**Four-axis palletizing robot with a twelve-lane brick gripper**

**Who needs it**
- Brickworks that stack fired bricks on pallets by hand or with worn-out gantries.
- Their own fitters look after it with ordinary tools, so greasing and wear parts must be reachable on site.
- Volume: 300 a year.

**What it must do**
- Lift a layer of 48 bricks, each 190 mm long and up to 2 kg, from the grouping table: twelve rows at 62 mm pitch, four bricks a row at 260 mm pitch.
- Hold every brick although lengths in a row differ by up to 8 mm.
- Keep the layer level all the way, and leave it undisturbed on release.
- Drop nothing if power or air fails.

**Targets**
- 500 kg on the tool face, gripper included, so that heavier tools can follow.
- Reach 2.8 m from the swing axis, over the full circle.
- Vertical travel of the tool face 2.5 m, partly below the foot.
- Swing at 75°/s; turn the tool at 170°/s, at least 270° each way.
- Place within 2 mm.
- Mass with gripper under 3.2 t, the plant's hoist.
- Nothing higher than 3.3 m above the plinth.

**Site and interfaces**
- Concrete plinth with four M24 anchors on an 800 mm square.
- Tool face: Ø100 register, twelve M12 on Ø200, Ø10 dowel at radius 80.
- 400 V three-phase, 8 kW; air at 5 bar through G3/8 ports.
- Abrasive brick dust: IP54.
- ISO 10218-1. Mechanical stops must hold the loaded arm at full speed.

**The maker**
- A robot builder with machining, sheet-metal, welding and assembly shops. Foundries, forges, moulders, extruders, gear cutters and spring makers supply it, and it buys standard drives, bearings and pneumatics.

# The design

**What 500 kg does at 3 m**

The payload weighs 4,905 N. The arm has to put it 2.8 m out, lift it through 2.5 m and stay under a 3.3 m roof. A mast with a sliding boom is the simple answer, but 2.5 m of travel, a 0.7 m carriage and its drive and overrun already pass 3.3 m. A jointed arm folds instead. I take a lower arm of 1,250 mm and an upper arm of 1,400, with the shoulder 270 ahead of the swing axis and 880 up. The tool sits 250 ahead of the wrist pivot and 300 below it. Opened to 170°, the arms span 2,640 mm, so the reach is 270 + 2,640 + 250 = 3,160 mm.

Where does the elbow motor go? At the elbow, motor and reducer add about 102 kg at 1.25 m, or 1,250 N m on the shoulder. The shoulder has no such room, as shown below. So both motors face each other at the shoulder, and a crank and drive link work the upper arm's tail. Crank and tail pivots lie 460 behind and 40 above their axes. With the arms kept between 20° and 170°, the link's lever never falls below 462 × sin 15° = 120 mm. The upper arm's load of about 8.9 kN m then pulls the link with 74 kN.

That pull acts 90 mm beside the crank's neck. I give the lower arm a spherical roller bearing on a journal of the crank, so that neither link hangs on one reducer alone.

**Keeping the layer level**

A fifth motor at the wrist would have to hold 4,905 × 0.25 = 1,230 N m all day, and a fault would tip the bricks. Two rods and a triangular plate on the elbow shaft do it by geometry. The danger is a rod that comes into line with its arm, so I choose the pivots by their worst lever. The lower rod's pivots, 305 behind and 145 above, leave 110 mm at the back stop. The upper rod's, 440 ahead and 345 above, leave about 208 mm with the arm 120° down. With the wrist's own weight the moment is some 1,400 N m, which gives 12.7 kN and 6.7 kN. Tubes of 60 × 5 in S355 carry that: 12.7 kN is 15 MPa, and the longer rod would buckle only beyond some 170 kN. Their welded eyes are bored after welding to the arm's length.

**Balancing, to spare the motors**

With the lower arm flat, payload and arms load the shoulder with about 11.5 kN m: some 840 kg hang at the elbow, and the lower arm itself adds about 1.1. A 45 N m motor through 211:1 at 80% gives 7,590 N m. The rest must be balanced. A dead weight that relieves the drive as well would need about 4,850 N m, or 700 kg at 0.7 m, and would use up the hoist's reserve. Four nested springs in a can pull instead: about 38 kN at 0.17 m gives 6,400 N m. The drive keeps at most 6,650 N m, by estimate with the arm some 60° forward, where the springs pull less. A motor at the elbow would add 1,250 × sin 60° = 1,080 there and pass the 7,590.

The elbow does take a weight, since its crank already points backwards: 455 kg at 0.71 m gives 3,170 N m and leaves 5,750 N m. Our foundry pours no wall over 60 mm, so the weight is a cored grey iron shell filled with steel shot in resin.

**Swing and tool drives**

Both vertical axes must leave their middle free for cables. The swing motor therefore stands 320 mm off the axis and drives by gears of 21, 51 and 90 teeth into a hollow 49:1 reducer, 210:1 in all. At 3,000 rpm that is 85°/s, and 23.5 × 210 × 0.8 gives 3,900 N m. Payload and arm at full reach have about 7,500 kg m², so the 9,800 N m peak reaches full speed in 1.1 s. The tool axis has 25 and 80 teeth and 28:1: 200°/s at the motor's limit, 195 rated, and 680 N m. All reducers are bought cycloidal units, because one arc minute at 3.16 m is already 0.9 mm.

A full circle rules out a fixed swing stop, whose own width would eat into it. A dog on the turret swings a lever over centre onto a nylon pad, at 181° either way. Shoulder and elbow end on nylon blocks backed by cast abutments.

**Holding 48 bricks**

Suction leaks on rough, dusty faces, and squeezing the whole layer fails because the rows have 70 mm gaps. I use the gaps. Each lane has four fixed jaws, and four moving ones on a pull bar, opening to 205 mm between the pads. A Ø40 cylinder pulls about 530 N, or 132 N a brick. Moving jaws on a rigid bar would leave a short brick loose, so each rocks against a die spring. By estimate the jaws give from 120 N on at 4 N/mm, so a brick 8 mm short still gets 530 − 3 × 152 = 74 N.

Four upright cylinders press a frame on the layer while the jaws draw out. At rest the lane valve grips, and check valves keep the air in.

**What is cast and what is not**

At 300 a year, patterns suit the hollow links, and welding them from plate would mean many joints and much straightening. Turret, arms, crank, link and plate are sand cast in ductile iron with 1.2° of draft and 4 mm on machined faces. The wrist housing is A356 aluminium, because it hangs at the end of both arms. Pins are turned and ground from 42CrMo4, or from 16MnCr5 where needles run on them. Covers and panels are laser cut. Gripper beams are sawn from 6063 extrusion, whose solid web takes the threads.

**Cables and dust**

The trunk rises through the swing axis, where 520 mm of it take the twist: 180° / 0.52 m is about 345° a metre. It crosses elbow and wrist close to their axes. The tool turns 360° each way, so air and signals pass a rotary union under the gripper plate. Pivots on taper bearings have lip seals, a grease nipple and a relief valve across the rollers, so fresh grease drives old grease and dust out.

**Building and servicing**

Base and swing reducer go on the 900 mm floor plate, then the turret. Crank, weight and lower arm enter the turret as one unit, and the reducers and motors close in from both sides. The balancer follows, with jack screws holding its springs off the rod while that is screwed in. Then come upper arm, link, wrist, rods, harness and gripper. Stop pads and jaws unscrew on site. Dog and gear case have dowel holes reamed together with their turret, so a spare must be reamed to it. I accept that for a tight joint.

**Check against the brief**

- 500 kg: met for holding, 6,650 and 5,750 of 7,590 N m. Strength of the castings under acceleration is to be tested.
- Reach: met, 3.16 m, through ±180°.
- Vertical travel: met. The tool face goes from 2,204 above the foot to 820 below it, 3,024 mm.
- Speeds: met, 85 and 195°/s against 75 and 170. Tool turn: met, ±360° against 270.
- Level layer: met by the parallelograms. Play in the pivots and placing within 2 mm are to be tested.
- Height: met, about 2.95 m at the wrist's rod pivot with the arm fully raised.
- Mass: met, estimated at 2.6 to 2.8 t with floor plate and gripper, against 3.2.
- Row and brick pitch, anchors, tool face, G3/8 ports: met, with 62 and 260 mm, Ø28 holes for M24 on 800 mm, and Ø100, twelve M12 on Ø200 and Ø10 at radius 80.
- Grip on 2 kg bricks, bricks 8 mm short, safe hold without power or air, undisturbed release: to be tested.
- Greasing and wear parts within a fitter's reach: to be tested.
- IP54: to be tested.
- 8 kW: not shown. The swing alone peaks at 9,800 × 1.48 = 14.5 kW, so the working cycle must be worked out, and the controller must cut acceleration where the supply can't feed it.
- Stops: missed on the swing. At full reach and speed the arm brings ½ × 7,500 × 1.48² = 8.2 kJ. The pad takes 2.8 kJ, and about 3.6 with the arm's own spring. The cell's guarding must not rely on this stop, and it must be inspected after any blow. Before release it must give way to one that absorbs the full 8.2 kJ and what the drive still pushes in, proved with the loaded arm at full speed. The model still has the nylon pad. Shoulder and elbow blocks are sized for 1.6 kJ, to be tested; they are replaced once crushed. The drive can push in up to 0.9 kJ more, so blocks and abutments must first be worked out for both. So must the two sleeved pins that keep the arms apart, which no sum covers yet.
- ISO 10218-1: missed where it asks for that swing stop; the rest is to be tested together with the cabinet.

design.py (build123d, millimetres) builds the pieces and their assembly, and ends with product, the parts list, where each made piece names the folder of its shop programs. Part 1 of 5:

FILE: design.py
"""Four-axis palletizing robot, 500 kg, with a twelve-lane brick gripper.

Each link has its own frame: x forward, y to the robot's left, z up, with the lower arm upright and the upper arm level.
"""
import math
from collections import defaultdict, namedtuple
from contextlib import contextmanager
from functools import cache

from build123d import *


# ---------------------------------------------------------------- linkage
SHOULDER_X, SHOULDER_Z = 270, 880
LOWER_ARM, UPPER_ARM = 1250, 1400
TOOL_X, TOOL_Z = 250, -300
TAIL_X, TAIL_Z = -460, 40  # drive link pivots, from shoulder and elbow
LINK_Y, LINK_THICK, LINK_BORE = -95, 50, 54
LOWER_ROD_X, LOWER_ROD_Y, LOWER_ROD_Z = -305, 404, 145
UPPER_ROD_X, UPPER_ROD_Y, UPPER_ROD_Z = 440, 172, 345
TRUNNION_X, BALANCER_Y, TRUNNION_Z = -330, 155, 850
SPRING_PIN_X, SPRING_PIN_Z = -168, -24  # on the lower arm; the balancer's dead centre lies 5 degrees forward
SWIVEL, LEAN, DROOP, TWIST = 20, 23, 48, -20

# ---------------------------------------------------------------- foundry and machine shop
DRAFT = 1.2
STOCK = 4  # on faces and bores that are machined
PRESS = 0.08  # bushes and drawn cups
PIN_FIT = 0.03  # n6 stubs and pins in H7 bores; they are drawn out again by their thread
PULLER = 16  # that thread
DRIVE_FIT = 0.05  # s6 in H7, for the pins that nothing but their fit keeps in
BEARING_FIT = 0.025  # m6 journals of the roller bearings
SLIDING_FIT = 0.015  # g6 journals and H7 housings of the rings that are slid up to set a preload
FLOATING_FIT = 0.075  # the F7 housing of the support bearing, which takes no thrust
IDLER_FIT = 0.012  # k5 journals of the ball bearings
SHIM = 0.5  # under each bearing cap of the forks, picked at assembly for the preload
CUP_FIT = 0.03  # N7 housings
HOLD, LONG_HOLD = 6.6, 7.5  # holes by which castings are screwed down in the mill, closed by bungs where they lead inside
SLIP = 0.06  # pilots and spigots
PITCH = {3: 0.5, 4: 0.7, 5: 0.8, 6: 1, 8: 1.25, 10: 1.5, 12: 1.75, 16: 2, 20: 2.5, 35: 1.5, 36: 2, 60: 2, 9.73: 0.907, 16.66: 1.337}
PORT_THREAD, AIR_THREAD = 9.73, 16.66  # G1/8 and G3/8
CLEARANCE = {3: 3.4, 4: 4.5, 5: 5.5, 6: 6.6, 8: 9, 10: 11, 12: 13.5, 16: 17.5, 20: 22}
SCREW_HEAD = {3: (5.5, 2.5), 4: (7, 3), 5: (8.5, 4), 6: (10, 5), 8: (13, 6), 10: (16, 8), 12: (18, 10), 16: (24, 14), 20: (30, 17)}  # ISO 4762: head, key
FORE, AFT, LEFT, RIGHT, UP, DOWN = (1, 0, 0), (-1, 0, 0), (0, 1, 0), (0, -1, 0), (0, 0, 1), (0, 0, -1)
ON_FACE = (Align.CENTER, Align.CENTER, Align.MIN)
HERE, FLIP = Location(), Rot(180, 0, 0)
SIDE, ACROSS = Location(Plane.XZ), Location(Plane.YZ)


def on(x, y, z, way):
    """A place on a face that looks that way."""
    return Location(Plane((x, y, z), x_dir=LEFT if way[0] else FORE, z_dir=way))


def lift(z):
    return Pos(0, 0, z)


def ring(at, circle, angles):
    """Places on a bolt circle: at these angles, or so many, evenly spaced astride the x axis."""
    angles = [(k + 0.5) * 360 / angles for k in range(angles)] if isinstance(angles, int) else angles
    return [at * Pos(circle / 2 * math.cos(math.radians(a)), circle / 2 * math.sin(math.radians(a))) for a in angles]


def spots(at, points):
    return [at * Pos(x, y) for x, y in points]


def corners(w, h):
    return [(x * w / 2, y * h / 2) for x, y in ((-1, -1), (1, -1), (1, 1), (-1, 1))]


def box(x0, x1, y0, y1, r=0):
    return [(x0, y0, r), (x1, y0, r), (x1, y1, r), (x0, y1, r)]


def oblong(w, h, r, x=0, y=0):
    return box(x - w / 2, x + w / 2, y - h / 2, y + h / 2, r)


# ---------------------------------------------------------------- features of the part that is being built
def outline(points):
    """A face through (x, y) or (x, y, corner radius); a negative radius is a chamfer."""
    edges, ends = [], []
    for before, (x, y, *r), after in zip(points[-1:] + points[:-1], points, points[1:] + points[:1]):
        corner = Vector(x, y)
        a, b = ((Vector(*p[:2]) - corner).normalized() for p in (before, after))
        if r and r[0] < 0:
            ends.append((corner - a * r[0], corner - b * r[0]))
            edges.append(Edge.make_line(*ends[-1]))
        elif r and r[0]:
            half = math.radians(a.get_angle(b)) / 2
            ends.append((corner + a * (r[0] / math.tan(half)), corner + b * (r[0] / math.tan(half))))
            edges.append(Edge.make_three_point_arc(ends[-1][0], corner + (a + b).normalized() * (r[0] / math.sin(half) - r[0]), ends[-1][1]))
        else:
            ends.append((corner, corner))
            edges.append(None)
    lines = [Edge.make_line(a[1], b[0]) for a, b in zip(ends, ends[1:] + ends[:1])]
    return Face(Wire([edge for pair in zip(edges, lines) for edge in pair if edge]))


def prism(points, z0, z1, at=HERE, mode=Mode.ADD):
    return extrude(at * lift(z0) * outline(points), z1 - z0, dir=Plane(at).z_dir, mode=mode)


def turned(profile, at=HERE, mode=Mode.ADD):
    """A profile of (radius, z) or (radius, z, corner radius), revolved."""
    return revolve(at * SIDE * outline(profile), Axis(at), mode=mode)


def rod(places, d, z0, z1, mode=Mode.ADD):
    places = places if isinstance(places, list) else [places]
    add([Solid.make_cylinder(d / 2, z1 - z0, Plane(at * lift(z0))) for at in places], mode=mode)


def end_edges(edge, *ends):
    """The radius at each end, from one size or a pair; a negative one is a chamfer."""
    return dict(zip(ends, edge if isinstance(edge, tuple) else (edge, edge)))


def slab(points, z0, z1, edge=5, at=HERE, widest=None, mode=Mode.ADD):
    """A cast plate: drafted both ways from its widest level, with rounded edges."""
    widest = (z0 + z1) / 2 if widest is None else widest
    edges = end_edges(edge, z0, z1)
    with BuildPart() as plate:
        for z in {z0, z1} - {widest}:
            way = UP if z > widest else DOWN
            half = Solid.extrude(lift(widest) * outline(points), (0, 0, z - widest))
            half = half.draft([f for f in half.faces() if abs(f.normal_at().Z) < 0.5], Plane((0, 0, widest), z_dir=way), DRAFT)
            rim = half.faces().sort_by(Axis((0, 0, 0), way))[-1].edges()
            add(half.fillet(edges[z], rim) if edges[z] > 0 else half.chamfer(-edges[z], None, rim) if edges[z] else half)
    add(at * plate.part, mode=mode)


def cheek(points, y0, y1, edge=5, widest=None, mode=Mode.ADD):
    """A cast plate with its outline in x and z."""
    edges = end_edges(edge, y0, y1)
    slab(points, -y1, -y0, (edges[y1], edges[y0]), SIDE, None if widest is None else -widest, mode)


def boss(at, d, z0, z1, edge=4, widest=None, mode=Mode.ADD):
    """A cast round, drafted both ways from its widest level."""
    widest = z0 if widest is None else widest
    edges = end_edges(edge, z0, z1)
    rim = [(d / 2 - abs(z - widest) * math.tan(math.radians(DRAFT)), z, 0 if z == widest else edges[z]) for z in sorted({z0, widest, z1})]
    turned([(0, z0), *rim, (0, z1)], at, mode)


def hub(x, z, d, y0, y1, edge=4, widest=None, mode=Mode.ADD):
    """A cast round about a pivot."""
    boss(on(x, 0, z, LEFT), d, y0, y1, edge, (y0 + y1) / 2 if widest is None else widest, mode)


def limb(rows, radius, along=FORE, wall=0, mode=Mode.ADD):
    """A box girder through rows (station, y0, y1, low, high), crowned at y = 0 for draft; with a wall, the room inside it."""
    faces = []
    for station, y0, y1, low, high in rows:
        y0, y1, low, high = y0 + wall, y1 - wall, low + wall, high - wall
        mid = 0 if all(row[1] < 0 < row[2] for row in rows) else (y0 + y1) / 2
        a, b = ((y - mid) * math.tan(math.radians(DRAFT)) for y in (y0, y1))
        points = box(y0, y1, low, high, radius) if wall else [(y0, low - a, radius), (mid, low), (y1, low + b, radius), (y1, high - b, radius), (mid, high), (y0, high + a, radius)]
        faces.append(ACROSS * lift(station) * outline(points) if along == FORE else lift(station) * outline([(x, y, *r) for y, x, *r in points]))
    loft(faces, ruled=True, mode=mode)


def steps(*lengths, bore=0, lead=1):
    """The profile of a shaft from (diameter, from, to) lengths, with a lead-in at each end and step."""
    points = []
    for k, (d, z0, z1) in enumerate(lengths):
        before, after = lengths[k - 1][0] if k else 0, lengths[k + 1][0] if k + 1 < len(lengths) else 0
        a, b = (min(lead, max(d - other, 0) / 2) for other in (before, after))
        points += [(d / 2 - a, z0), (d / 2, z0 + lead)] if a else [(d / 2, z0)]
        points += [(d / 2, z1 - lead), (d / 2 - b, z1)] if b else [(d / 2, z1)]
    z0, z1 = lengths[0][1], lengths[-1][2]
    inside = [(bore / 2 + lead / 2, z1), (bore / 2, z1 - lead / 2), (bore / 2, z0 + lead / 2), (bore / 2 + lead / 2, z0)] if bore else [(0, z1), (0, z0)]
    return [p for p, q in zip(points, points[1:] + inside) if math.dist(p, q) > 1e-6] + inside


def teeth(module, count, z0, z1, backlash=0.15):
    """Cuts the gaps of a 20 degree involute gear; a tooth stands on +x."""
    pitch, pressure = module * count / 2, math.radians(20)
    base, root, past = pitch * math.cos(pressure), pitch - 1.25 * module, pitch + 1.1 * module
    involute = lambda r: math.tan(math.acos(min(base / r, 1))) - math.acos(min(base / r, 1))
    half_gap = lambda r: (math.pi * module / 2 + backlash) / (2 * pitch) + involute(r) - involute(pitch)
    point = lambda r, side: Vector(r * math.cos(half_gap(r)), side * r * math.sin(half_gap(r)), z0)
    start = max(base, root)
    radii = [start + (past - start) * k / 4 for k in range(5)]
    edges = [Edge.make_spline([point(r, side) for r in radii]) for side in (1, -1)]
    edges += [Edge.make_line(point(r, 1), point(r, -1)) for r in (root, past)]
    edges += [Edge.make_line(point(root, side), point(start, side)) for side in (1, -1) if start > root]
    gap = Solid.extrude(Face(Wire(edges)), (0, 0, z1 - z0))
    add([Rot(0, 0, (k + 0.5) * 360 / count) * gap for k in range(count)], mode=Mode.SUBTRACT)


# ---------------------------------------------------------------- machined features
# Seat: a round face, recess or bore; over: metal cleared above it; cored: its diameter before; lead: chamfer of a fit; keep: a spigot left standing, with a depth a journal
Seat = namedtuple("Seat", "at d depth over cored lead keep", defaults=(0, 0, 0, 0))
Pad = namedtuple("Pad", "at w h over cutter", defaults=(STOCK + 1, 20))
Drilled = namedtuple("Drilled", "at d depth thread thread_depth reamed", defaults=(0, 0, False))


def faced(at, d, cored=0, over=STOCK + 1):
    return Seat(at, d, 0, over, cored)


def bored(at, d, depth, cored=None):
    return Seat(at, d, depth, 0, d - 2 * STOCK if cored is None else cored, 1)


def drilled(places, d, depth, reamed=False):
    return [Drilled(at, d, depth, reamed=reamed) for at in places]


def cleared(places, thread, depth):
    return drilled(places, CLEARANCE[thread], depth)


def tapped(places, thread, depth, drill=None):
    return [Drilled(at, round(thread - PITCH[thread], 1), drill or depth + 3 * PITCH[thread], thread, depth) for at in places]


def machine(cuts):
    """Takes faces, seats and holes out of the part."""
    for kind in (Pad, Seat, Drilled):
        if shapes := [cut.at * removed(cut) for cut in cuts if isinstance(cut, kind)]:
            add(shapes, mode=Mode.SUBTRACT)


def removed(cut):
    if isinstance(cut, Pad):
        return Solid.extrude(outline([(*p, cut.cutter / 2) for p in corners(cut.w, cut.h)]), (0, 0, cut.over))
    r = cut.d / 2
    if isinstance(cut, Seat):
        mouth = [(r, -cut.lead), (r + cut.lead, 0)] if cut.lead else [(r, cut.over)]
        end = [(cut.keep / 2 - 1, cut.over), (cut.keep / 2 - 1, 0), (cut.keep / 2, -1)] if cut.keep and cut.depth else [(cut.keep / 2, cut.over)]
        profile = [*end, (cut.keep / 2, -cut.depth), (r, -cut.depth), *mouth]
    else:
        mouth = [(r, -cut.thread_depth), (cut.thread / 2, -cut.thread_depth), (cut.thread / 2, 0)] if cut.thread else [(r, 0)]
        profile = [(0, 0), (0, -cut.depth - 0.6 * r), (r, -cut.depth), *mouth]
    return Solid.revolve(SIDE * outline(profile), 360, Axis.Z)


# ---------------------------------------------------------------- bought units, in the usual sizes of their frames
Servo = namedtuple("Servo", "square length pilot circle thread shaft shaft_length key plug_out")
SWIVEL_MOTOR = Servo(180, 260, 114.3, 200, 12, 35, 79, 10, 122)
ARM_MOTOR = Servo(180, 340, 114.3, 200, 12, 35, 79, 10, 220)
WRIST_MOTOR = Servo(130, 190, 110, 145, 8, 24, 55, 8, 90)
MOTOR_FLANGE, ENCODER_LENGTH, ENCODER_D, KEY_PROUD = 18, 35, 76, 3
Taper = namedtuple("Taper", "bore outside width cone cup corner roller rollers angle lean apex reach")  # ISO 355
ROD_BEARING = Taper(40, 68, 19, 19, 14.5, 1, 6.6, 22, 13.856, 12.358, -114.304, 126.157)  # 32008
LINK_BEARING = Taper(50, 90, 24.75, 23, 19, 1.5, 9.4, 20, 15.996, 14.12, -126.58, 143.474)  # 32210
ELBOW_BEARING = Taper(65, 100, 23, 23, 17.5, 1.5, 8, 27, 17, 15.5, -137.5, 154.6)  # 32013
ROD_SEAL, LINK_SEAL, ELBOW_SEAL, FORK_SEAL, SWIVEL_SEAL, WRIST_SEAL = (50, 62, 7), (70, 90, 10), (75, 95, 10), (75, 100, 10), (100, 120, 12), (60, 80, 8)
SUPPORT_BEARING = (110, 170, 45)  # 23022, sealed
SWIVEL_PINION_BEARING, WRIST_PINION_BEARING = (55, 80, 13), (45, 68, 12)  # 61911 and 61909
LockNut = namedtuple("LockNut", "thread d thick")
ROD_NUT, PLATE_NUT = LockNut(35, 52, 9), LockNut(60, 80, 11)
TAB_WASHER, TAB = 1.5, 8  # MB 12, DIN 5406: its thickness, and the width of its inner tab
NEEDLE_BORE, NEEDLE_D, NEEDLE_WIDTH = 50, 58, 22  # HK5022-RS, its lip outward
NEEDLE_SEAT = NEEDLE_D - 0.025  # N6
Clamp = namedtuple("Clamp", "bore height screws")
TRUNK_CLAMP, ARM_CLAMP, TALL_CLAMP, TOOL_CLAMP = Clamp(31, 45, 44), Clamp(20, 45, 30), Clamp(20, 102, 30), Clamp(16, 45, 30)
WRIST_CLAMP, CLAMP_WIDTH, CLAMP_FOOT = Clamp(20, 102, 52), 24, 17
# Hollow reducers, z = 0 on the output face: case and carrier, their bolt circles, the input hub that takes the centre gear, and the grease way through the carrier
Hollow = namedtuple("Hollow", "flange body height pilot carrier bore case_circle case_angles case_thread out_circle out_angles out_thread hub hub_top hub_circle ratio drain")
GEAR_LINE = -105  # from the swivel axis to its motor
SWIVEL_REDUCER = Hollow(485, 430, 94, 400, 320, 106, 456, [a for a in range(-55, 216, 15) if a != 170], 12,
                        250, [120 * k + a for k in range(3) for a in (-28, 0, 28)], 20, 160, 125, 138, 49, Rot(0, 0, -60) * Pos(143, 0))
WRIST_REDUCER = Hollow(250, 250, 72, 196, 190, 64, 226, [30 * k for k in range(-2, 9)], 10,
                       152, [120 * k + a for k in range(3) for a in (45, 65, 85, 105)], 10, 104, 88, 91, 28, Rot(0, 0, -90) * Pos(74, 0))
PILOT_HEIGHT = 5
# Shoulder reducers, z = 0 on the output face
ARM_CARRIER, ARM_CASE, ARM_FLANGE, ARM_FLANGE_Z, ARM_REDUCER_LENGTH, ARM_RATIO = 270, 320, 378, 80, 110, 211
ARM_CASE_BOLTS, ARM_OUT_BOLTS = (350, 24), (224, [120 * k + a for k in range(3) for a in (22.5, 37.5, 52.5, 67.5, 82.5, 97.5)])
ADAPTER_RIM, ADAPTER_HEIGHT = 20, 40
SHOULDER_OUT_Y, CRANK_OUT_Y = 220, -191
ARM_DRAIN_R = 104  # over a spur gear's pocket
CARRIER_DOWEL = (WRIST_REDUCER.out_circle, [135])  # lets the tool flange go on one way only


def drain_cuts(mouth, plug):
    """A reducer is greased from its motor side, and the old grease leaves its output face by two holes that meet"""
    x, y, z = (mouth.inverse() * plug).position
    return [*tapped([plug], PORT_THREAD, 12, round(math.hypot(x, y)) + 1), *drilled([mouth], 6, round(-z))]


def nipple_hole(at, depth):
    return tapped([at], 6, 7, max(depth, 10))


def on_rim(at, d, depth, way):
    """A place on the rim of a boss, so far behind its face."""
    return on(*((at * lift(-depth)).position + Vector(way) * d / 2), way)


def vent_cuts(at, depth):
    """A pivot's old grease leaves by a relief valve, across the rollers from its nipple; the seals see half a bar at most."""
    return [*tapped([at], 6, 7), *drilled([at], 4, depth)]


def earth_cuts(at):
    """The thread of a protective earth screw; the face round it is masked from paint"""
    return tapped([at], 5, 8)


def clamp_screws(at, clamp):
    return spots(at, [(0, -clamp.screws / 2), (0, clamp.screws / 2)])


# ---------------------------------------------------------------- pivots
Cap = namedtuple("Cap", "d thick circle thread seat spigot")
ROD_CAP, LINK_CAP = Cap(106, 8, 88, 8, ROD_BEARING.outside, 10.5), Cap(128, 10, 110, 6, LINK_BEARING.outside, 4.25)
ELBOW_CAP, ELBOW_RING, PLATE_CAP = Cap(168, 10, 144, 8, ELBOW_BEARING.outside, 10), Cap(168, 18, 144, 8, ELBOW_BEARING.outside, 10), Cap(142, 12, 122, 8, ELBOW_BEARING.outside, 15.5)
SHIMS = {LINK_BEARING.outside: ("Link shim", 70), ELBOW_BEARING.outside: ("Elbow shim", 80)}  # DIN 988 bores
CLAMPING_CAPS = (ROD_CAP, PLATE_CAP)  # these only hold the cups of a back-to-back pair, and take no shim
ROD_BOSS, ROD_BOSS_D, ROD_GAP, ROD_EYE_WIDTH, ROD_EYE_BORE = 76, 112, 3, 42, ROD_BEARING.bore
ROD_REACH = ROD_BOSS + ROD_GAP + ROD_EYE_WIDTH / 2  # from a rod's middle to the cap face of its boss
EAR, EAR_D, EAR_GAP = 40, 134, 5  # the insides of the forks stay as cast, within 2 a side
FORK_HALF = LINK_THICK / 2 + EAR_GAP + EAR
ELBOW_HALF, CASING_HALF, WRIST_HALF = 170, 100, 160
NOSE_HALF = WRIST_HALF - EAR - EAR_GAP
PLATE_HUB_Y, PLATE_HUB, PLATE_SEAT, ROD_SEAT = 290, 98, 77.5, 61.5
CUP_LAND, CAGE_ROOM = 1.5, 5  # a cup's thin face rests on this land, 65 and 97 inside, and rollers and cage run free for so far
EAR_VENT, ROD_VENT = 27, 65  # from a cap's face to the room between bearing and seal
# Axes 2 and 3 end half a degree past the controller's range, on nylon blocks that cast abutments back; their screws only keep them in place. The drive's peak torque
# presses a block with 43 MPa. The loaded arm at full speed (1.6 kJ) crushes it by 7 to 9 mm, under 3 degrees, with 270 kN at most; it is then replaced
BUFFER, BUFFER_SCREWS, BUFFER_GRIP = (80, 40, 40), [(-20, 0), (20, 0)], 6
SHOULDER_ENDS, ELBOW_ENDS = (-45.5, 90.5), (-16, 120.5)
# Two pressed pins in urethane sleeves keep the arms off each other
STOP_D, STOP_GRIP, STOP_LENGTH, STOP_SLEEVE, STOP_SLEEVE_BORE = 40, 45, 30, 56, 39
# At zero a gauge pin passes stop ring and crank into the lower arm; axes 1 and 4 each have two gauge holes, one over the other
HOME_PIN, HOME_Z = 16, 231


def polar(angle, r, aside=0):
    """A point in x and z about the shoulder axis, so far to one side of its radius."""
    return tuple((Rot(0, 0, angle) * Pos(r, aside)).position)[:2]


def buffer_seat(angle, r, y, sense):
    """The seat of a buffer whose face lies on a radius of the shoulder, and looks toward greater (1) or smaller (-1) angles."""
    return Pos(SHOULDER_X, y, SHOULDER_Z) * SIDE * Rot(0, 0, angle) * Pos(r, 0) * Rot(-90 * sense, 0, 0) * lift(-BUFFER[2])


def cap_holes(at, cap, drill=None):
    return tapped(ring(at, cap.circle, 4), cap.thread, 2.5 * cap.thread, drill)


def rod_boss_cuts(at, drill=None):
    cored = ROD_SEAL[1] - 2 * STOCK
    return [faced(at, ROD_BOSS_D + 6, cored), Seat(at, ROD_SEAL[1], ROD_BOSS + 1, 0, cored, 1), bored(at, ROD_BEARING.outside - CUP_FIT, ROD_SEAT, ROD_SEAL[1]),
            Seat(at * lift(-ROD_SEAT), ROD_BEARING.outside - 2 * CUP_LAND, CAGE_ROOM, 0, ROD_SEAL[1]), *cap_holes(at, ROD_CAP, drill)]


def ear_cuts(at):
    return [faced(at, EAR_D + 6, LINK_BEARING.outside - 2 * STOCK), bored(at, LINK_BEARING.outside + SLIDING_FIT, EAR + 1), *cap_holes(at, LINK_CAP, EAR + 1)]


FORK_EARS = [on(TAIL_X, LINK_Y + FORK_HALF, TAIL_Z, LEFT), on(TAIL_X, LINK_Y - FORK_HALF, TAIL_Z, RIGHT)]
CRANK_VENTS, TAIL_VENTS = ([on_rim(at, EAR_D, EAR_VENT, way) for at in FORK_EARS] for way in (UP, AFT))

# ---------------------------------------------------------------- sheet covers: size, and screws 11 in from the edge
COVER_THICK = 3
ARM_COVER, CASING_COVER, CASING_HATCH, WRIST_COVER, WRIST_PANEL, WRIST_HATCH = (150, 110), (150, 130), (96, 110), (116, 184), (64, 220), (80, 72)


def cover_screws(size):
    return corners(size[0] - 22, size[1] - 22)


def cover_pad(at, size, depth, window):
    """A raised seat for a cover, with its hand hole."""
    slab([(*p, 16) for p in corners(size[0] + 6, size[1] + 6)], -depth, STOCK, 0, at, -depth)
    if window:
        hand_hole(at, size, window)


def hand_hole(at, size, depth, mode=Mode.SUBTRACT):
    prism([(*p, 16) for p in corners(size[0] - 38, size[1] - 38)], -depth, STOCK + 20, at, mode)


def cover_cuts(at, size):
    return [Pad(at, size[0] + 10, size[1] + 10), *tapped(spots(at, cover_screws(size)), 6, 12)]


# ================================================================ base
FLOOR_PLATE, FLOOR_THICK, ANCHORS = 900, 25, 800
FOOT_THICK, BASE_DRUM, DECK_Z, BASE_TOP, SWIVEL_OUT_Z = 40, 490, 150, 195, 191
FOOT_BOLTS = corners(640, 540) + corners(540, 640)
FOOT_HALF = [(360, 50, 15), (320, 85, 20), (320, 190, 30), (352, 245, 20), (352, 352, 25), (245, 352, 20), (140, 295, 30), (60, 325, 150), (-60, 325, 150), (-140, 295, 20), (-185, 352, 20), (-352, 352, 25)]
TRANSPORT_BOLTS = [(215, 262), (262, 215)]  # a pair at each corner takes the fork brackets by which the robot is lifted; they come off on site
DUCT_HALF, DUCT_TOP, BASE_WALL = 120, 150, 15
PANEL_AT, PANEL_SIZE, PANEL_THICK = on(-520, 0, 165, AFT) * Rot(0, 0, 180), (270, 310), 4
PANEL_SCREWS = [*corners(246, 286), (-123, 0), (123, 0), (0, 143), (0, -143)]
BASE_CLAMP_AT = on(-300, 0, DUCT_TOP - BASE_WALL, DOWN)
SLEEVE_Z = 160
BASE_HOLDS = [on(-395, y, 270, FORE) for y in range(-49, 50, 14)]
BASE_HOME = Pos(320, 0)
BASE_DRAIN = Rot(0, 0, SWIVEL_REDUCER.drain.orientation.Z) * on(BASE_DRUM / 2, 0, 168, FORE)
# The swivel dog carries this lever over centre from either side, until at 181 degrees it lies on a nylon pad between the dog and a cast abutment.
# An overrun crushes the pad to half its thickness, which takes 2.8 kJ; pad and lever are then replaced
LEVER_AT, LEVER_SWING, LEVER_BORE, LEVER_THICK, LEVER_HALF, LEVER_THREAD = Pos(-496, 0, 325), 27, 24, 25, 16, 20
LEVER_SHOULDER, LEVER_PLAY = 30, 1.5  # the play under the screw's head takes up the thickness of plate as rolled
LEVER_SUNK = LEVER_SHOULDER - LEVER_THICK - LEVER_PLAY
LEVER_LENGTH, LEVER_PAD = 118, (64, LEVER_THICK, 30)
LEVER_STOPS = [LEVER_AT * Rot(0, 0, way[1] * -LEVER_SWING) * on(54, -way[1] * (LEVER_HALF + LEVER_PAD[2]), LEVER_THICK / 2, way) for way in (RIGHT, LEFT)]
BASE_EARTH = on(-408, -80, 235, AFT)


def cast_base():
    with BuildPart() as base:
        slab(FOOT_HALF + [(x, -y, r) for x, y, r in reversed(FOOT_HALF)], -STOCK, FOOT_THICK + 2, 5, widest=-STOCK)
        turned([(0, 30), (BASE_DRUM / 2 + 14, 30), (BASE_DRUM / 2 + 2, 50, 20), (BASE_DRUM / 2 - 1, 185, 8), (182, 185), (180, BASE_TOP + STOCK), (0, BASE_TOP + STOCK)])
        slab(box(-510, -150, -DUCT_HALF, DUCT_HALF, 12), 10, DUCT_TOP, 8, widest=10)  # cable duct
        slab(box(-512, -390, -DUCT_HALF - 5, DUCT_HALF + 5, 12), 8, 318, 8, widest=8)  # connector box
        boss(LEVER_AT, 40, -10, STOCK, 0)  # seat of the stop lever
        for side in (1, -1):
            face = [tuple((LEVER_AT * Rot(0, 0, side * LEVER_SWING) * Pos(x, side * (LEVER_HALF + LEVER_PAD[2]))).position)[:2] for x in (14, 96)]
            prism([(*face[0], 3), (*face[1], 2), (-418, side * 123, 8), (-510, side * 123, 10), (-510, side * 56, 3)], 305, LEVER_AT.position.Z + LEVER_THICK)  # its abutments
            cheek([(-404, 140), (-232, 140), (-232, 264, 12), (-404, 264)], *sorted((side * 88, side * 110)), 4)  # webs that stay the box
        slab([(*p, 8) for p in corners(PANEL_SIZE[0] + 2, PANEL_SIZE[1] + 8)], -20, STOCK, 0, PANEL_AT, -20)
        turned([(0, -10), (218, -10), (214, DECK_Z - STOCK, 15), (41, DECK_Z - STOCK), (41, 210), (0, 210)], mode=Mode.SUBTRACT)
        for angle in (20, 68, 112):  # ribs under the deck
            for side in (1, -1):
                slab([(160, 150), (205, 20), (225, 20), (225, 150)], -8, 8, 0, Rot(0, 0, side * angle) * SIDE)
        prism(box(-100, 100, 28, DUCT_TOP - BASE_WALL, 12), -480, -150, ACROSS, Mode.SUBTRACT)
        prism(box(-106, 106, 34, 296, 12), -540, -408, ACROSS, Mode.SUBTRACT)
        prism([(-90, -10), (90, -10), (80, 10, 5), (-80, 10, 5)], -400, 400, SIDE, Mode.SUBTRACT)  # relief between the feet
        split(bisect_by=Plane.YZ.offset(358), keep=Keep.BOTTOM)  # a flat to stand on in the mill
    return base.part


BASE_CUTS = [
    *[Pad(on(side * 222, 0, 0, DOWN), 290, 720) for side in (1, -1)],
    faced(on(0, 0, DECK_Z, DOWN), 300, 82),
    faced(lift(BASE_TOP), 372, 82),
    bored(lift(BASE_TOP), SWIVEL_REDUCER.carrier, BASE_TOP - SWIVEL_OUT_Z, 82),
    Seat(lift(SWIVEL_OUT_Z), 90, 43, 0, 82),
    bored(lift(SWIVEL_OUT_Z), SWIVEL_SEAL[0], SWIVEL_OUT_Z - SLEEVE_Z, 90),
    *[Pad(Pos(x, y, FOOT_THICK) * Rot(0, 0, 45 if x * y > 0 else -45), 200, 225, 3) for x, y in corners(552, 552)],
    Pad(PANEL_AT, PANEL_SIZE[0] + 10, PANEL_SIZE[1] + 16),
    *cleared(spots(lift(FOOT_THICK), FOOT_BOLTS), 20, 42),
    *drilled(spots(lift(FOOT_THICK), [(220, -300), (-220, -300)]), 20, 42, reamed=True),
    *drilled([BASE_HOME * lift(FOOT_THICK + 2)], 12, 44, reamed=True),
    *tapped(spots(lift(FOOT_THICK), [(sx * x, sy * y) for sx, sy in corners(2, 2) for x, y in TRANSPORT_BOLTS]), 16, 26),
    faced(LEVER_AT, 46),
    bored(LEVER_AT, LEVER_BORE, LEVER_SUNK, 0),
    *tapped([LEVER_AT * lift(-LEVER_SUNK)], LEVER_THREAD, 31),
    *tapped(LEVER_STOPS, 6, 12),
    *earth_cuts(BASE_EARTH),
    *drain_cuts(lift(SWIVEL_OUT_Z) * SWIVEL_REDUCER.drain, BASE_DRAIN),
    *cleared(ring(lift(SWIVEL_OUT_Z), SWIVEL_REDUCER.out_circle, SWIVEL_REDUCER.out_angles), 20, 43),
    *tapped(spots(PANEL_AT, PANEL_SCREWS), 6, 9, 11),
    *drilled([at * lift(7) for at in BASE_HOLDS], HOLD, 24),
    *cleared(clamp_screws(BASE_CLAMP_AT * FLIP * lift(BASE_WALL), TRUNK_CLAMP), 6, BASE_WALL + 1),
]


def make_base():
    with BuildPart() as base:
        add(cast_base())
        machine(BASE_CUTS)
    return base.part


# ================================================================ turret
TURRET_Z, DISC_D, DISC_TOP, DRUM_D, DRUM_TOP, DRUM_WALL, NOSE_TOP, DOME_TOP = 285, 720, 320, 600, 455, 26, 690, 372
# The swivel motor leaves the right cheek no pillar, so drum and nose are thicker under it, and a buttress stays their open end
THICK_DRUM, THICK_NOSE, THICK_TOP = 42, 62, 640
THICK_PLAN = [(72, -200), (72, -300), (400, -300), (400, -40), (200, -40)]
CHEEK_BUTTRESS = [(68, -272), (83, -208, 8), (104, -214, 8), (128, -232), (122, -262), (100, -276)]
SWIVEL_MODULE, CENTRE_TEETH, IDLER_TEETH, PINION_TEETH = 3, 90, 51, 21
IDLER_R = SWIVEL_MODULE * (CENTRE_TEETH + IDLER_TEETH) / 2
PINION_R = IDLER_R + SWIVEL_MODULE * (IDLER_TEETH + PINION_TEETH) / 2
GEAR_Z, GEAR_WIDTH, GEAR_FLOOR, CHAMBER_TOP, CHAMBER_D = SWIVEL_OUT_Z + SWIVEL_REDUCER.hub_top, 30, 311, 352, 290
GEAR_CASE_AT = Rot(0, 0, GEAR_LINE) * lift(DOME_TOP)
GEAR_CASE_PLAN = [(104, -98, 60), (285, -98, 80), (384, -68, 30), (384, 68, 30), (285, 98, 80), (104, 98, 60)]
GEAR_CASE_BOLTS = [(x, side * y) for x, y in ((136, 70), (275, 78), (320, 69), (363, 53)) for side in (1, -1)]
GEAR_CASE_DOWELS = [(160, 85), (160, -85)]
GEAR_POCKETS = [(Rot(0, 0, GEAR_LINE) * Pos(r, 0, GEAR_FLOOR), d) for r, d in ((IDLER_R, 168), (PINION_R, 78))]
ARM_REDUCERS = [on(SHOULDER_X, SHOULDER_OUT_Y, SHOULDER_Z, LEFT), on(SHOULDER_X, CRANK_OUT_Y, SHOULDER_Z, RIGHT)]
HOUSING_D, STOP_RING_D = 420, 500
CAN_D, CAN_HALF, TRUNNION_WALL = 300, 162, 36
TRUNNION_HALF = CAN_HALF + 3 + TRUNNION_WALL
TRUNNIONS = [on(TRUNNION_X, BALANCER_Y + TRUNNION_HALF, TRUNNION_Z, LEFT), on(TRUNNION_X, BALANCER_Y - TRUNNION_HALF, TRUNNION_Z, RIGHT)]
TRUNNION_SEAT, TRUNNION_CIRCLE = 64, 96
TURRET_ROD_BOSS = on(SHOULDER_X + LOWER_ROD_X, LOWER_ROD_Y + ROD_REACH, SHOULDER_Z + LOWER_ROD_Z, LEFT)
TURRET_VENT = on_rim(TURRET_ROD_BOSS, ROD_BOSS_D, ROD_VENT, UP)
BRACKET_BOLTS = [(45, 88), (105, 88)]
# Two hardened dowels take the blow on the swivel dog: 22 kN on the worse at the drive's peak torque, 205 kN with the 250 kN that crush the lever's pad
DOG_AT, DOG_UNDER, DOG_BOLTS, DOG_DOWELS, DOG_DOWEL = lift(DISC_TOP + 4), TURRET_Z + 2, [(334, -40), (334, 40)], [(316, -92), (316, 92)], (25, 60)
EYE_BOLTS = [Pos(-455, -22, 650), Pos(-180, 362, 832)]  # for the stays that keep the slung robot upright; its weight goes on the base's fork brackets
USER_BOSSES = [on(x, 352, z, LEFT) for x in (40, -170) for z in (650, 735)]
TURRET_FOOT = Pad(Pos(SHOULDER_X, 295, SHOULDER_Z + HOUSING_D / 2 - 4), 100, 150, 41)  # to stand on in the mill, then cut off
TIE_BRIDGES = [Pos(143, y, 552) for y in (281, -287)]  # in the windows, for the motor cables
TURRET_NIPPLE = Pos(-60, 100, DOME_TOP)
STOP_RING_OUT, STOP_RING_THICK = on(SHOULDER_X, -276, SHOULDER_Z, RIGHT), 24
LUG_FACES, REBATE_ENDS = (104, 80), (-147, 38)  # the faces of crank and lower arm that meet the buffers, back and forward
CRANK_STOP_ANGLES = [face - turn for face, turn in zip(LUG_FACES, ELBOW_ENDS)]
ARM_STOP_ANGLES = [face - turn for face, turn in zip(REBATE_ENDS, SHOULDER_ENDS)]
BUFFER_SEATS = [buffer_seat(CRANK_STOP_ANGLES[0], 254, -230, -1), buffer_seat(CRANK_STOP_ANGLES[1], 254, -230, 1),
                buffer_seat(ARM_STOP_ANGLES[0], 200, 208, -1), buffer_seat(ARM_STOP_ANGLES[1], 178, 186, 1) * Rot(0, 0, 90)]


def stop_abutments():
    """Behind the buffers: an ear and a lobe on the stop ring for the crank, and for the lower arm a rib from the left housing to the nose."""
    about = Pos(SHOULDER_X, 0, SHOULDER_Z) * SIDE
    (ear, lobe), (back, front), thick = CRANK_STOP_ANGLES, ARM_STOP_ANGLES, BUFFER[2]
    with BuildPart() as abutments:
        prism([polar(ear, 190, thick), (*polar(ear, 298, thick), 4), (-202, 236, 8), (-202, 30)], 210, 290, about)
        prism([polar(lobe, 190, -thick), (*polar(lobe, 296, -thick), 4), (165, -258, 40), (45, -325), (45, -190)], 210, 276, about)
        rod(about, HOUSING_D - 2, 200, 300, Mode.SUBTRACT)
        foot = [polar(front, 205, -thick), (100, -215), (62, -305), (18, -345)]
        prism([polar(front, 145, -thick), *foot, (18, -145)], -236, -146, about)
        prism([(30, -145), (30, -275), polar(back, 290, thick), polar(back, 145, thick)], -236, -188, about)
        rod(about, 315, -240, -140, Mode.SUBTRACT)
        rod(about, ARM_CASE + 4, -240, -226, Mode.SUBTRACT)
    return abutments.part


def turret_nose(wall):
    """The drum, leaning forward under the shoulder, and flattened in front."""
    with BuildPart() as nose:
        with BuildSketch(Plane.XY.offset(DRUM_TOP)):
            Circle(DRUM_D / 2 - wall)
        extrude(amount=400, dir=Vector(1, 0, 1).normalized())
        prism([(76 - wall, DRUM_TOP - 5), (300 - wall, DRUM_TOP - 5), (397 - 0.6 * wall, NOSE_TOP + wall), (76 - wall, NOSE_TOP + wall)], -400, 400, SIDE, Mode.INTERSECT)
    return nose.part


def cheek_backing():
    """The iron that drum and nose have on their inside under the right cheek; it leaves the driver's way down to the swivel bolts."""
    with BuildPart() as backing:
        add(turret_nose(DRUM_WALL / 2))
        add(turret_nose(THICK_NOSE), mode=Mode.SUBTRACT)
        rod(HERE, DRUM_D - 2 * DRUM_WALL, DRUM_TOP, NOSE_TOP + DRUM_WALL, Mode.SUBTRACT)
        inside = DRUM_D / 2 - THICK_DRUM
        turned([(inside, DISC_TOP - 5), (inside + DRUM_WALL, DISC_TOP - 5), (inside + DRUM_WALL, DRUM_TOP + DRUM_WALL), (inside, DRUM_TOP)])
        prism(THICK_PLAN, DISC_TOP - 5, THICK_TOP, mode=Mode.INTERSECT)
    return backing.part


def cheek_buttress():
    with BuildPart() as buttress:
        prism(CHEEK_BUTTRESS, DISC_TOP - 5, THICK_TOP)
        prism([(-200, 430), (-200, THICK_TOP + 10), (-268, THICK_TOP + 10)], 60, 140, ACROSS, Mode.SUBTRACT)  # it runs out into the cheek
    return buttress.part

@cache
def cast_turret():
    rod_x, rod_z = SHOULDER_X + LOWER_ROD_X, SHOULDER_Z + LOWER_ROD_Z
    with BuildPart() as turret:
        add(turret_nose(0))
        add(turret_nose(DRUM_WALL), mode=Mode.SUBTRACT)
        add(cheek_backing())
        rod(on(SHOULDER_X, 0, SHOULDER_Z, RIGHT), 596, 124, 212, Mode.SUBTRACT)  # way for the crank's stop lobe
        turned(box(DRUM_D / 2 - DRUM_WALL, DRUM_D / 2, DISC_TOP - 5, DRUM_TOP))
        prism(box(-245, 68, -400, -100, 10), 300, 500, mode=Mode.SUBTRACT)  # open beside the swivel motor
        prism(box(-290, -200, 410, 500, 10), 140, 300, SIDE, Mode.SUBTRACT)  # room for the counterweight's overrun
        prism(box(-235, -75, 338, 428, 20), -400, -100, SIDE, Mode.SUBTRACT)
        turned([(48, CHAMBER_TOP - STOCK), (CHAMBER_D / 2, CHAMBER_TOP - STOCK), (CHAMBER_D / 2, TURRET_Z - STOCK), (246, TURRET_Z - STOCK), (248, TURRET_Z + 2), (DISC_D / 2, TURRET_Z + 2, -3),
                (DISC_D / 2 - 1, DISC_TOP, -4), (172, DISC_TOP, -6), (170, DOME_TOP + STOCK, -6), (48, DOME_TOP + STOCK)])
        slab(GEAR_CASE_PLAN, -76, STOCK - 1, 0, GEAR_CASE_AT, -60)
        prism(box(-78, -10, -385, -330), 296, DOME_TOP - 6)  # a flat to stand on in the mill
        turned(box(-LEVER_AT.position.X - LEVER_LENGTH - 4, 420, -3, LEVER_THICK + 3, -2), lift(LEVER_AT.position.Z), Mode.SUBTRACT)  # way for the stop lever's tip
        slab([(270, -124), (333, -124, 8), (354, -44, 60), (354, 44, 60), (333, 124, 8), (270, 124), (290, 0)], -10, 0, 0, DOG_AT, -10)
        for angle in (-38, 38, -155):  # pads
            slab(box(290, 338, -45, 45, 10), DISC_TOP - 5, DISC_TOP + 12, -2, Rot(0, 0, angle), DISC_TOP - 5)
        # cheeks with the reducer housings
        plate = [(65, 312), (88, 312), (88, 448, 15), (172, 458, 30), (436, 730, 20), (430, 860), (65, 860)]
        cheek(plate, 258, 304, (-4, 8))
        cheek(plate, -310, -264, (8, -4))
        add(cheek_buttress())
        for y0, y1, widest in ((297, 310, 310), (-316, -303, -316)):  # sunk panels round the windows
            cheek([(104, 484, 14), (166, 484, 20), (340, 664, 10), (104, 664, 14)], y0, y1, -3, widest, Mode.SUBTRACT)
        hub(SHOULDER_X, SHOULDER_Z, HOUSING_D, 230, 360, (-5, 8), 275)
        hub(SHOULDER_X, SHOULDER_Z, HOUSING_D, -316, -240, (6, -4))
        hub(SHOULDER_X, SHOULDER_Z, STOP_RING_D, STOP_RING_OUT.position.Y, STOP_RING_OUT.position.Y + STOP_RING_THICK, (4, -3))
        add(stop_abutments())
        prism([(335, 655), (372, 672), (396, 694), (396, 722), (335, 695)], -262, -228, SIDE)  # fills the notch between the nose and the left housing
        prism(oblong(60, 100, 8), -20, TURRET_FOOT.over, TURRET_FOOT.at)
        split(bisect_by=Plane.XY.offset(SHOULDER_Z + STOP_RING_D / 2 - 5), keep=Keep.BOTTOM)
        prism(box(0, SHOULDER_X - HOUSING_D / 2 - 0.5, -280, -240), 700, 1060, mode=Mode.SUBTRACT)  # the cutter's way down to the gear case
        # left wall, its pillar and ribs, and the bracket of the lower rod
        cheek([(100, 610, 10), (100, 826, 10), (-262, 826), (-270, 860), (-404, 860), (-420, 560, 50), (-240, 550, 60), (-90, 620, 80)], 309, 344, (-4, 8))
        cheek(box(-62, 70, 310, 655, 10), 268, 316, (-3, 6))
        for x in (-50, 50):
            slab([(300, 312), (322, 312), (340, 470, 60), (340, 640), (300, 640)], x - 9, x + 9, 4, ACROSS)
            slab([(335, 700), (362, 770, 30), (470, 800), (470, 815), (335, 815)], x - 12 - 10, x + 12 - 10, 4, ACROSS)
        slab([(58, 320, 8), (58, 496, 12), (-122, 496, 25), (-256, 320, 8)], 792, 830, 6)
        cheek([(rod_x - 88, 815), (rod_x + 88, 815), (rod_x + 50, rod_z + 8), (rod_x - 50, rod_z + 8)], 430, 492, 8)
        cheek([(rod_x - 58, 842, 10), (rod_x + 58, 842, 10), (rod_x + 38, 955, 20), (rod_x - 38, 955, 20)], 452, 500, 6, 500, Mode.SUBTRACT)
        for x in (rod_x - 52, rod_x + 52):
            slab([(318, 820), (445, 820), (445, 960, 5), (425, 950, 20)], x - 9, x + 9, -2, ACROSS)
        boss(TURRET_ROD_BOSS, ROD_BOSS_D, -ROD_BOSS, STOCK, -2, -38)
        for at in USER_BOSSES:
            boss(at, 44, -20, 0, -2)
        # rear wall and the post of the right trunnion
        slab([(-35, 312), (135, 312), (150, 440, 40), (330, 575), (330, 640), (-35, 640)], -304, -268, (6, -3), ACROSS)
        cheek([(-264, 310), (-266, 850), (-394, 850), (-400, 648, 15), (-495, 648, 8), (-495, 622, 15), (-310, 440, 30), (-310, 310)], -43, 0, (6, -3))
        cheek([(-275, 312), (-180, 312), (-180, 400, 30), (-264, 632), (-275, 632)], 22, 58, -3)  # buttress against the balancer's pull
        for recess in ([(-315, 618, 14), (-445, 618, 10), (-315, 490, 10)], box(-372, -290, 655, 765, 14)):
            cheek(recess, -50, -25, -3, -50, Mode.SUBTRACT)
        for at, d in zip(TRUNNIONS, (156, 134)):
            boss(at, d, -TRUNNION_WALL, STOCK, -2, -25)
        prism([(-130, -78), (54, -50, 20), (54, 90), (-130, 90)], -CAN_HALF - 3, CAN_HALF + 3, Pos(TRUNNION_X, BALANCER_Y, TRUNNION_Z) * SIDE, Mode.SUBTRACT)  # way for the balancer's bosses
        for at in EYE_BOLTS:
            boss(at, 48, -42, STOCK, 0)
        # cored holes
        for side in (1, -1):
            prism([(128, 520, 18), (165, 520, 20), (240, 600, 20), (240, 655, 18), (128, 655, 18)], *sorted((side * 225, side * 330)), SIDE, Mode.SUBTRACT)
        for at in TIE_BRIDGES:
            prism([(-20, -15), (0, -15, 4), (0, 15, 4), (-20, 15), (-20, 7), (-7, 7), (-7, -7), (-20, -7)], -5, 5, at)
        for at in ARM_REDUCERS:
            rod(at, ARM_CASE - 2 * STOCK, 0, 150, Mode.SUBTRACT)
            rod(at, ARM_FLANGE + 7, ARM_FLANGE_Z + STOCK, 150, Mode.SUBTRACT)
        rod(HERE, CHAMBER_D, TURRET_Z, CHAMBER_TOP - STOCK, Mode.SUBTRACT)
        for at, d in GEAR_POCKETS:
            rod(at, d, STOCK, 80, Mode.SUBTRACT)
        rod(TRUNNIONS, TRUNNION_SEAT - 2 * STOCK, -60, 10, Mode.SUBTRACT)
        rod(TURRET_ROD_BOSS, ROD_SEAL[1] - 2 * STOCK, -80, 10, Mode.SUBTRACT)
        prism([(306, 596, 8), (330, 596, 8), (352, 668, 12), (308, 684, 12)], -232, -140, SIDE, Mode.SUBTRACT)  # in the two front abutments
        prism([(332, 616, 10), (398, 632, 10), (410, 664, 10), (332, 660, 10)], 200, 228, SIDE, Mode.SUBTRACT)
    return turret.part


TURRET_UNDER = on(0, 0, TURRET_Z, DOWN)
SWIVEL_BOLTS = ring(lift(DISC_TOP - 2), SWIVEL_REDUCER.case_circle, SWIVEL_REDUCER.case_angles)
STOP_HOLES = ring(STOP_RING_OUT, 2 * HOME_Z, [a for a in range(-15, 121, 15) if a != 90])  # for stops that narrow the range
TURRET_CUTS = [
    TURRET_FOOT,
    faced(TURRET_UNDER, 500, CHAMBER_D),
    bored(TURRET_UNDER, SWIVEL_REDUCER.pilot, PILOT_HEIGHT + 1, CHAMBER_D),
    faced(on(0, 0, CHAMBER_TOP, DOWN), CHAMBER_D - 3, 96),
    Seat(on(0, 0, CHAMBER_TOP, DOWN), 104, 26, 0, 96),
    bored(on(0, 0, CHAMBER_TOP, DOWN), SWIVEL_SEAL[1], SWIVEL_SEAL[2] + 1, 104),
    faced(lift(DOME_TOP), 346, 96),
    Pad(GEAR_CASE_AT * Pos(245, 0), 288, 199),
    *[faced(at, d - 3) for at, d in GEAR_POCKETS],
    bored(GEAR_POCKETS[0][0], 25, 14, 0),
    *[faced(at, 24, over=3) for at in SWIVEL_BOLTS],
    *[faced(at, 52) for at in EYE_BOLTS],
    *[cut for at, wall in zip(ARM_REDUCERS, (71, 32)) for cut in (faced(at * lift(ARM_FLANGE_Z), ARM_FLANGE + 4, ARM_CASE - 2 * STOCK), bored(at * lift(ARM_FLANGE_Z), ARM_CASE, wall))],
    *[cut for at in TRUNNIONS for cut in (faced(at, 160, TRUNNION_SEAT - 2 * STOCK), bored(at, TRUNNION_SEAT, TRUNNION_WALL + 1), *tapped(ring(at, TRUNNION_CIRCLE, 4), 8, 18))],
    *rod_boss_cuts(TURRET_ROD_BOSS),
    *vent_cuts(TURRET_VENT, 27),
    *cleared(SWIVEL_BOLTS, 12, 35),
    *[hole for at in ARM_REDUCERS for hole in tapped(ring(at * lift(ARM_FLANGE_Z), *ARM_CASE_BOLTS), 12, 23, 26)],
    *tapped(STOP_HOLES, 16, STOP_RING_THICK + 5),
    *tapped(spots(GEAR_CASE_AT, GEAR_CASE_BOLTS), 8, 18),
    *drilled(spots(GEAR_CASE_AT, GEAR_CASE_DOWELS), 10, 12, reamed=True),
    *tapped(spots(lift(DOME_TOP), BRACKET_BOLTS), 8, 13, 16),
    *cleared(spots(lift(DOG_UNDER) * FLIP, DOG_BOLTS), 16, 39),
    *drilled(spots(lift(DOG_UNDER) * FLIP, DOG_DOWELS), DOG_DOWEL[0], 39, reamed=True),
    *tapped(EYE_BOLTS, 20, 35, 43),
    *tapped(USER_BOSSES, 12, 20),
    *tapped([TURRET_NIPPLE], 6, 10, 22),
    *[hole for at in BUFFER_SEATS for hole in tapped(spots(at, BUFFER_SCREWS), 6, 12)],
    *drilled(ring(STOP_RING_OUT, 2 * HOME_Z, [90]), HOME_PIN, STOP_RING_THICK + 2, reamed=True),
    *drilled([BASE_HOME * lift(TURRET_Z + 2) * FLIP], 12, 16, reamed=True),
]


def make_turret():
    with BuildPart() as turret:
        add(cast_turret())
        machine(TURRET_CUTS)
    return turret.part


# the gear case closes the swivel gears and carries their motor; z = 0 on the turret
GEAR_LID, PEDESTAL = 18, 168
SWIVEL_MOTOR_SEAT = Pos(PINION_R, 0, PEDESTAL)


def cast_gear_case():
    with BuildPart() as case:
        slab(GEAR_CASE_PLAN, -STOCK, GEAR_LID + 2, 4, widest=-STOCK)
        turned([(0, 10), (54, 10), (54, 60, 30), (80, 130, 20), (80, PEDESTAL - 10), (0, PEDESTAL - 10)], Pos(PINION_R, 0))
        for x, y in GEAR_CASE_BOLTS[4:]:  # flutes for the driver
            prism(box(-9.5, 30, -9.5, 9.5, 9), 30, PEDESTAL, Pos(x, y) * Rot(0, 0, math.degrees(math.atan2(y, x - PINION_R))), Mode.SUBTRACT)
        slab([(*p, 18) for p in corners(180, 180)], -26, STOCK, 3, SWIVEL_MOTOR_SEAT)
        slab([(IDLER_R + 22, 12), (PINION_R - 20, 12), (PINION_R - 20, 148), (PINION_R - 84, 148)], -8, 8, 3, SIDE)
        boss(Pos(IDLER_R, 0), 56, 10, 32)
        turned([(0, -10), (36, -10), (36, 20), (42, 30), (42, 90), (52, 135), (52, 180), (0, 180)], Pos(PINION_R, 0), Mode.SUBTRACT)
    return case.part


GEAR_CASE_CUTS = [
    Pad(on(245, 0, 0, DOWN), 290, 204),
    bored(on(IDLER_R, 0, 0, DOWN), 25, 16, 0),
    bored(on(PINION_R, 0, 0, DOWN), SWIVEL_PINION_BEARING[1] + SLIDING_FIT, 30),
    *drilled(spots(lift(PEDESTAL), GEAR_CASE_BOLTS[2:]), 15, 28),  # the driver's way to the screws under the motor seat
    Pad(SWIVEL_MOTOR_SEAT, 186, 186),
    bored(SWIVEL_MOTOR_SEAT, SWIVEL_MOTOR.pilot, 6, 104),
    *tapped(ring(SWIVEL_MOTOR_SEAT, SWIVEL_MOTOR.circle, 4), 12, 30),
    *cleared(spots(FLIP, GEAR_CASE_BOLTS), 8, 21),
    *drilled(spots(lift(GEAR_LID + 2), GEAR_CASE_DOWELS), 10, 21 + STOCK, reamed=True),
]


def make_gear_case():
    with BuildPart() as case:
        add(cast_gear_case())
        machine(GEAR_CASE_CUTS)
    return case.part


# the adapter between a shoulder reducer and its motor; z = 0 on the reducer
ADAPTER_NIPPLE = Pos(-122, 0, ADAPTER_HEIGHT)
ADAPTER_HOLLOW = [(136, -STOCK), (132, 8, 4), (46, 8), (46, ADAPTER_HEIGHT + STOCK)]


def cast_motor_adapter():
    with BuildPart() as adapter:
        turned([(ARM_FLANGE / 2, -STOCK), (ARM_FLANGE / 2 - 1, ADAPTER_RIM + STOCK), (158, ADAPTER_RIM + STOCK), (153, ADAPTER_HEIGHT + STOCK), *ADAPTER_HOLLOW[::-1]])
    return adapter.part


MOTOR_ADAPTER_CUTS = [
    faced(FLIP, ARM_FLANGE + 6, 262),
    bored(FLIP, ARM_CASE, PILOT_HEIGHT + 1, 262),
    faced(lift(ADAPTER_HEIGHT), 316, 88),
    Seat(lift(ADAPTER_RIM), ARM_FLANGE + 6, 0, STOCK + 1, keep=322),
    bored(lift(ADAPTER_HEIGHT), ARM_MOTOR.pilot, 6, 88),
    *cleared(ring(lift(ADAPTER_RIM), *ARM_CASE_BOLTS), 12, ADAPTER_RIM + 1),
    *tapped(ring(lift(ADAPTER_HEIGHT), ARM_MOTOR.circle, 4), 12, 20, 24),
    *tapped([ADAPTER_NIPPLE], 6, 10, 34),
]


def make_motor_adapter():
    with BuildPart() as adapter:
        add(cast_motor_adapter())
        machine(MOTOR_ADAPTER_CUTS)
    return adapter.part


# ================================================================ lower arm, about the shoulder axis
ARM_HUB_D, ARM_WALL, ELBOW_D, SLOT_HALF, SPRING_EYE_WIDTH = 380, 16, 174, 50, 56
LOWER_ARM_ROWS = [(50, -154, 206, -140, 178), (180, -154, 206, -66, 148), (235, -154, 188, -42, 136), (300, -153, 166, -36, 136), (400, -150, 150, -36, 136), (500, -135, 135, -36, 136),
                  (880, -135, 135, -36, 136), (1030, -150, 150, -36, 136), (1120, -160, 160, -38, 118), (LOWER_ARM, -164, 164, -78, 82)]
LOWER_ROOM_ROWS = [(56, -150, 190, -125, 168), (235, -150, 184, -42, 134), (300, -150, 164, -35, 134), (500, -135, 135, -35, 134), (690, -135, 135, -35, 134), (790, -120, 120, -35, 96), (1080, -100, 100, -35, 48)]
LOWER_COVERS = [on(-42, 0, z, AFT) * Rot(0, 0, -90) for z in (620, 950)]
ELBOW_EARS = [on(0, ELBOW_HALF, LOWER_ARM, LEFT), on(0, -ELBOW_HALF, LOWER_ARM, RIGHT)]
SPRING_PIN_AT, SPRING_PIN_LENGTH = on(SPRING_PIN_X, 213, SPRING_PIN_Z, LEFT), 115
SUPPORT_AT, SUPPORT_SEAT = on(0, -158, 0, RIGHT), 50  # the arm's right side runs on the crank's journal, so that the drive link's pull goes round both reducers
REBATE_R, REBATE_Y, EYE_WAY = 154, 142, BALANCER_Y + SPRING_EYE_WIDTH / 2 + EAR_GAP  # the shoulder's buffers stand in a rebate of the hub
EYE_WAY_PLAN = [(-30, -215), (-150, 115), (-262, 60), (-262, -215)]
LOWER_ARM_DRAIN, LOWER_ARM_EARTH = on(REBATE_R, 200, 0, FORE), on(112, 22, 665, AFT)
ELBOW_NIPPLE, ELBOW_VENT = (on_rim(at, ELBOW_D + 2, 42, AFT) for at in ELBOW_EARS)


def hub_sector(a0, a1):
    """An outline about the shoulder axis, between two angles."""
    return [polar(a0, 100), *[polar(a0 + (a1 - a0) * k / 3, 300) for k in range(4)], polar(a1, 100), polar((a0 + a1) / 2, 100)]


def stop_rebate(wall=0, beyond=0):
    """The rebate; with a wall, the iron behind it and so many degrees beyond its front end."""
    with BuildPart() as rebate:
        prism(hub_sector(REBATE_ENDS[0], REBATE_ENDS[1] + beyond), -240, wall - REBATE_Y, SIDE)
        rod(on(0, 0, 0, LEFT), 2 * (REBATE_R - wall), 0, 250, Mode.SUBTRACT)
    return rebate.part


def lower_arm_outside():
    with BuildPart() as arm:
        limb(LOWER_ARM_ROWS, 16, UP)
        hub(0, 0, ARM_HUB_D, -158, 212, 10, 0)
        hub(0, 0, 304, 200, SHOULDER_OUT_Y + 6 + STOCK, 0, 200)
        back = REBATE_ENDS[0]
        cheek([polar(back, 140, 5), polar(back, 243, 5), (*polar(back - 18, 245), 60), (*polar(back - 52, 186), 20), polar(back - 52, 140)], EYE_WAY - 2, SHOULDER_OUT_Y + 6, 0, EYE_WAY - 2)  # stop lobe
        hub(SPRING_PIN_X, SPRING_PIN_Z, 90, 0, SPRING_PIN_AT.position.Y + STOCK, 0, 0)
        hub(0, LOWER_ARM, ELBOW_D + 6, -ELBOW_HALF - STOCK, ELBOW_HALF + STOCK, 3, 0)
        for at in LOWER_COVERS:
            z = at.position.Z
            cheek(box(-42 - STOCK, -20, z - 80, z + 80, 6), -60, 60, 4, 0)
    return arm.part


def lower_arm_room():
    with BuildPart() as room:
        limb(LOWER_ROOM_ROWS, 10, UP, ARM_WALL)
        hub(0, 0, ARM_HUB_D - 48, -138, 178, 12, 0)
        add(stop_rebate(20, 11), mode=Mode.SUBTRACT)
        hub(SPRING_PIN_X, SPRING_PIN_Z, 104, 86, 200, 3, mode=Mode.SUBTRACT)
        prism([(-SLOT_HALF, 100, 35), (-SLOT_HALF, -45, 30), (-110, -60, 20), (-110, -215), (145, -215), (145, -50, 20), (SLOT_HALF, -45, 30), (SLOT_HALF, 100, 35)], 0, 215, ACROSS)  # cable slot
        prism(box(-SLOT_HALF + 2, 86, -212, 96, 20), -235, 5, ACROSS)
        prism(EYE_WAY_PLAN, -EYE_WAY, EYE_WAY - 2 * BALANCER_Y, SIDE)  # way for the balancer's eye
        boss(LOWER_ARM_EARTH, 24, -12, 0, 2, mode=Mode.SUBTRACT)
        rod(SPRING_PIN_AT, NEEDLE_BORE - 2 * STOCK, -150, 30)
        boss(SUPPORT_AT, SUPPORT_BEARING[1] + 50, -SUPPORT_SEAT, 0, 6, 0, Mode.SUBTRACT)
        rod(SUPPORT_AT, SUPPORT_BEARING[1] - 2 * STOCK, -SUPPORT_SEAT - 10, 22)
        add(stop_rebate())
        prism(box(ARM_HUB_D / 2 - 5, 215, -160, 214), -45, 45)  # a flat to stand on in the mill
        for at in LOWER_COVERS:
            hand_hole(at, ARM_COVER, 30, Mode.ADD)
        cheek([(160, 680), (102, 792, 60), (52, 1060, 12), (-110, 1060), (-110, 1360), (160, 1360)], -CASING_HALF - EAR_GAP, CASING_HALF + EAR_GAP, 10, 0)  # fork, and the scoop that the upper arm folds into
        prism([(56, 1170, 8), (100, 1216, 8), (160, 1216), (160, 1020), (122, 1020, 8)], -CASING_HALF - 15, CASING_HALF + 15, SIDE)  # way for the casing's covers
        rod(on(0, 0, LOWER_ARM, LEFT), ELBOW_BEARING.outside - 2 * STOCK, -195, 195)
    return room.part


def cast_lower_arm():
    with BuildPart() as arm:
        add(lower_arm_outside())
        add(lower_arm_room(), mode=Mode.SUBTRACT)
    return arm.part


LOWER_ARM_CUTS = [
    faced(on(0, SHOULDER_OUT_Y + 6, 0, LEFT), 310),
    bored(on(0, SHOULDER_OUT_Y + 6, 0, LEFT), ARM_CARRIER, 6, 0),
    faced(SPRING_PIN_AT, 86, NEEDLE_BORE - 2 * STOCK, 14),
    bored(SPRING_PIN_AT, NEEDLE_BORE, SPRING_PIN_LENGTH),
    *tapped(ring(on(0, SHOULDER_OUT_Y, 0, LEFT), *ARM_OUT_BOLTS), 16, 27, 32),
    *[cut for at in ELBOW_EARS for cut in (faced(at, ELBOW_D + 6, ELBOW_BEARING.outside - 2 * STOCK), bored(at, ELBOW_BEARING.outside, 66), *cap_holes(at, ELBOW_CAP, 68))],
    bored(SUPPORT_AT, SUPPORT_BEARING[1] + FLOATING_FIT, SUPPORT_SEAT + 1),
    *drain_cuts(on(ARM_DRAIN_R, SHOULDER_OUT_Y, 0, LEFT), LOWER_ARM_DRAIN),
    *nipple_hole(ELBOW_NIPPLE, 40),
    *vent_cuts(ELBOW_VENT, 40),
    *earth_cuts(LOWER_ARM_EARTH),
    *drilled([on(0, LOWER_ARM_ROWS[2][1], HOME_Z, RIGHT)], HOME_PIN, 10, reamed=True),
    *[cut for at in LOWER_COVERS for cut in cover_cuts(at, ARM_COVER)],
    *tapped([on(137, y, z, FORE) for y in (-20, 20) for z in (580, 660)], 8, 23),  # to hold it in the mill
]


def make_lower_arm():
    with BuildPart() as arm:
        add(cast_lower_arm())
        machine(LOWER_ARM_CUTS)
    return arm.part


# ================================================================ crank and counterweight, about the shoulder axis
CRANK_D, CRANK_BACK = 408, -163
WEIGHT_SEAT, WEIGHT_FLANGE = on(-605, -255, -80, AFT), 34
WEIGHT_BOLTS, WEIGHT_DOWELS = [(-65, -105), (-65, 105), (15, -105), (15, 105)], [(-25, -118), (-25, 118)]
WEIGHT_DOWEL_HOLE = 10.2  # the dowels are tight in the crank, and only guide the weight onto its four bolts
SUPPORT_SHOULDER = SUPPORT_AT * FLIP * lift(2)
